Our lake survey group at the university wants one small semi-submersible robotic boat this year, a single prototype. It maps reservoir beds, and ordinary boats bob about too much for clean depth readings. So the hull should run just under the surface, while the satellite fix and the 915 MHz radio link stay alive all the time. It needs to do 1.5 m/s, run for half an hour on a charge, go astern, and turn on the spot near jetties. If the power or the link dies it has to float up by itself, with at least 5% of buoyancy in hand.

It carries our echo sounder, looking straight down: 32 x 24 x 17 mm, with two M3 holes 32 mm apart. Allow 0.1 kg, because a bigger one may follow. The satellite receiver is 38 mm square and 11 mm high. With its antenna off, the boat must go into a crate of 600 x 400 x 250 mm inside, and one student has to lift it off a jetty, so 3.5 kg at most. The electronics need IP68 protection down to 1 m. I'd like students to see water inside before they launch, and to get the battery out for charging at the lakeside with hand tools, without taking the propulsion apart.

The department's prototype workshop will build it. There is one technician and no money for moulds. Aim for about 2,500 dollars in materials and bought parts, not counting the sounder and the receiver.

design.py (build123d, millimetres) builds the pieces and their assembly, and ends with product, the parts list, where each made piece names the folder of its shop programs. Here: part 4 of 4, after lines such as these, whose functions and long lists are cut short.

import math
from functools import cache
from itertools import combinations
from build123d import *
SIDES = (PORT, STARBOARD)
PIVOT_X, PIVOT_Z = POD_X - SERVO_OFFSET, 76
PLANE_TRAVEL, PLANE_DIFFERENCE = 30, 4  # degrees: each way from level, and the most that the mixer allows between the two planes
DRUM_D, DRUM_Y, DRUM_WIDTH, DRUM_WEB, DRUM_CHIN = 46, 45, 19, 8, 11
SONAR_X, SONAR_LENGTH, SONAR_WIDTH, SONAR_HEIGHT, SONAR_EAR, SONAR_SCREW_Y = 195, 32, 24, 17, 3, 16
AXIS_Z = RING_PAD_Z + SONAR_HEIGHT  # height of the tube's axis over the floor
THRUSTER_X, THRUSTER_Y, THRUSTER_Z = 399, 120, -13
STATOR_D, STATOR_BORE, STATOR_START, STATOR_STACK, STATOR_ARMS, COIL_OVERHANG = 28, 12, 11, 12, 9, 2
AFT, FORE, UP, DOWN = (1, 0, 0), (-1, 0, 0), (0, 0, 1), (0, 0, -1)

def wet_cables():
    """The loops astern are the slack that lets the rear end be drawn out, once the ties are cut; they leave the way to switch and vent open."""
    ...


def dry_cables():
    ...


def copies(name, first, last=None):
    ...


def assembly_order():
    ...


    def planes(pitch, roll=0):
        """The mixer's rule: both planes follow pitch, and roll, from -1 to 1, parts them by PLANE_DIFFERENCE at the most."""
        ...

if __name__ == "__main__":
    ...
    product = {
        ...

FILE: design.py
        "joints": [
            *[{"name": f"{name} plane", "type": "hinge", "on": "hull", "moves": f"{name} plane", "at": [PIVOT_X, side * DRUM_Y, AXIS_Z + PIVOT_Z], "axis": [0, 1, 0], "range": [-PLANE_TRAVEL, PLANE_TRAVEL]}
              for side, name in zip(SIDES, ("port", "starboard"))],
            *[{"name": f"{name} propeller", "type": "hinge", "on": "hull", "moves": f"{name} propeller", "at": [THRUSTER_X + STATOR_START, side * THRUSTER_Y, AXIS_Z + THRUSTER_Z], "axis": [-side, 0, 0]}
              for side, name in zip(SIDES, ("port", "starboard"))],
        ],
        "drives": [
            # at 1.5 m/s a plane lifts about 5 N, which asks 0.25 N m of its servo
            *[{"joint": f"{name} plane", "by": [f"Servo-{k}", f"Servo output-{k}"], "rated": 0.3, "peak": 0.73, "speed": 300} for k, name in enumerate(("port", "starboard"), 1)],
            # 0.032 N m an ampere: at full throttle about 7 A turn the propeller at 2,900 rpm for 27 N; 1.5 m/s needs about 6 N of each
            *[{"joint": f"{name} propeller", "by": [f"Stator-{k}", f"Rotor-{k}"], "rated": 0.2, "peak": 0.3, "speed": 17400} for k, name in enumerate(("port", "starboard"), 1)],
        ],
        "tools": [{"on": "Sonar-1", "at": [SONAR_X, 0, 0], "payload_kg": 0.1}],
        # With its cables it weighs 3.1 kg and displaces 3.3 l, a reserve of 7%; under water its buoyancy is centred 9 mm above its mass.
        # At rest it floats level within 1 degree, with the deck awash: the centres are then 4 mm apart, GM is 6 mm, and it rights itself from up to 150 degrees of heel, with 0.35 N m at the most.
        # It steers by unequal thrust, and the mixer keeps the propellers' net torque under 0.08 N m (10 N between them): that heels it less than 20 degrees.
        # Each degree between the planes rolls it with 0.02 N m at 1.5 m/s, so the mixer holds them within PLANE_DIFFERENCE (0.08 N m), and closer in proportion when the thrust is over 12 N.
        #   Planes and propellers together then heel it 30 degrees, on under half of its righting moment. Past 45 degrees (a jammed servo, a wave) the controller stops the thrusters.
        #   Upside down only 0.02 N m holds it: the controller, with or without the link, runs one propeller ahead and one astern, and their 0.08 N m roll it back.
        # Trim is set with the hull shut, by the plates on the nose's bolt: each moves the centre of mass 0.4 mm, and the bolt takes 5 more. A larger sonar replaces plates.
        "balances": True,
        # Rails: battery 11.1 V on the only XT60 (30 A, 14 AWG), 25 A fuse, switched by the main switch through the board's MOSFETs, so that the switch cuts every drive; 22 A at the peak.
        #   5 V, 3 A from the board's step-down converter for servos, controller module, radio, compass, receiver, sonar and depth sensor.
        # Motors, 10 A each at the peak: a speed controller (XT30 pair, 15 A; throttle on a three-way plug), its motor plug, and a three-core 18 AWG cable through a large penetrator.
        #   At the thruster a ferrule on the jacket bears on a step in the base and takes any pull. The jacket's last 9.5 mm, the cores and their splices are potted; only solid wire leaves the resin.
        # Servos: a sealed plug each in the splitter on deck, whose six-core cable goes through a small penetrator to the six-way plug.
        # Receiver and sonar: a four-core lead each, through a small penetrator to a four-way plug. Antenna: coaxial lead through the fourth one to the radio's coax plug.
        # Radio, compass and depth sensor: four-way plugs. Battery's thermistor and leak probe: three-way plugs. Main switch: the only two-way plug. There are no brakes, encoders or fans.
        # The planes hold the depth that the sensor reads. On a leak, a lost link or a depth over 0.2 m the thrusters stop, and the boat floats up.
        # Each motor lead is tied to its strut, and five leads are tied again just aft of the penetrators, so that their slack stays between the thrusters.
        "cables": wet_cables() + dry_cables(),
        # To reach battery, fuse and USB: take out the vent's plug, swing the planes aside, undo the three front ear screws, and pull off the nose.
        #   Two screwdrivers in the flange's pry slots, pressed aft over the front ring's posts, lever the front end out at 8 to 1: 25 N on each breaks the seals loose.
        #   The pack slides out by its tab and is charged outside the hull. Rings, deck and thrusters stay as they are; the seals are then tested by vacuum at the vent.
        "order": assembly_order(),
        "show": [
            {"move": {"port propeller": 720, "starboard propeller": 720, **planes(-25)}, "seconds": 1.5},
            {"move": {"port propeller": 1800, "starboard propeller": 1800, **planes(25)}, "seconds": 2},
            {"move": {"port propeller": 1260, "starboard propeller": 2700, **planes(-10, roll=1)}, "seconds": 1.5},
            {"move": {"port propeller": 2160, "starboard propeller": 3600, **planes(0)}, "seconds": 1.5},
        ],
        "spec": {"grams": 2800,
                 "volts": 11.1, "ip": 68,
                 # full thrust on each duct, and each plane's lift at 1.5 m/s
                 "loads": [*[{"on": name, "newtons": 27, "way": FORE} for name in copies("Duct", 1, 2)], *[{"on": name, "newtons": 5, "way": DOWN} for name in copies("Plane", 1, 2)]]},
    }
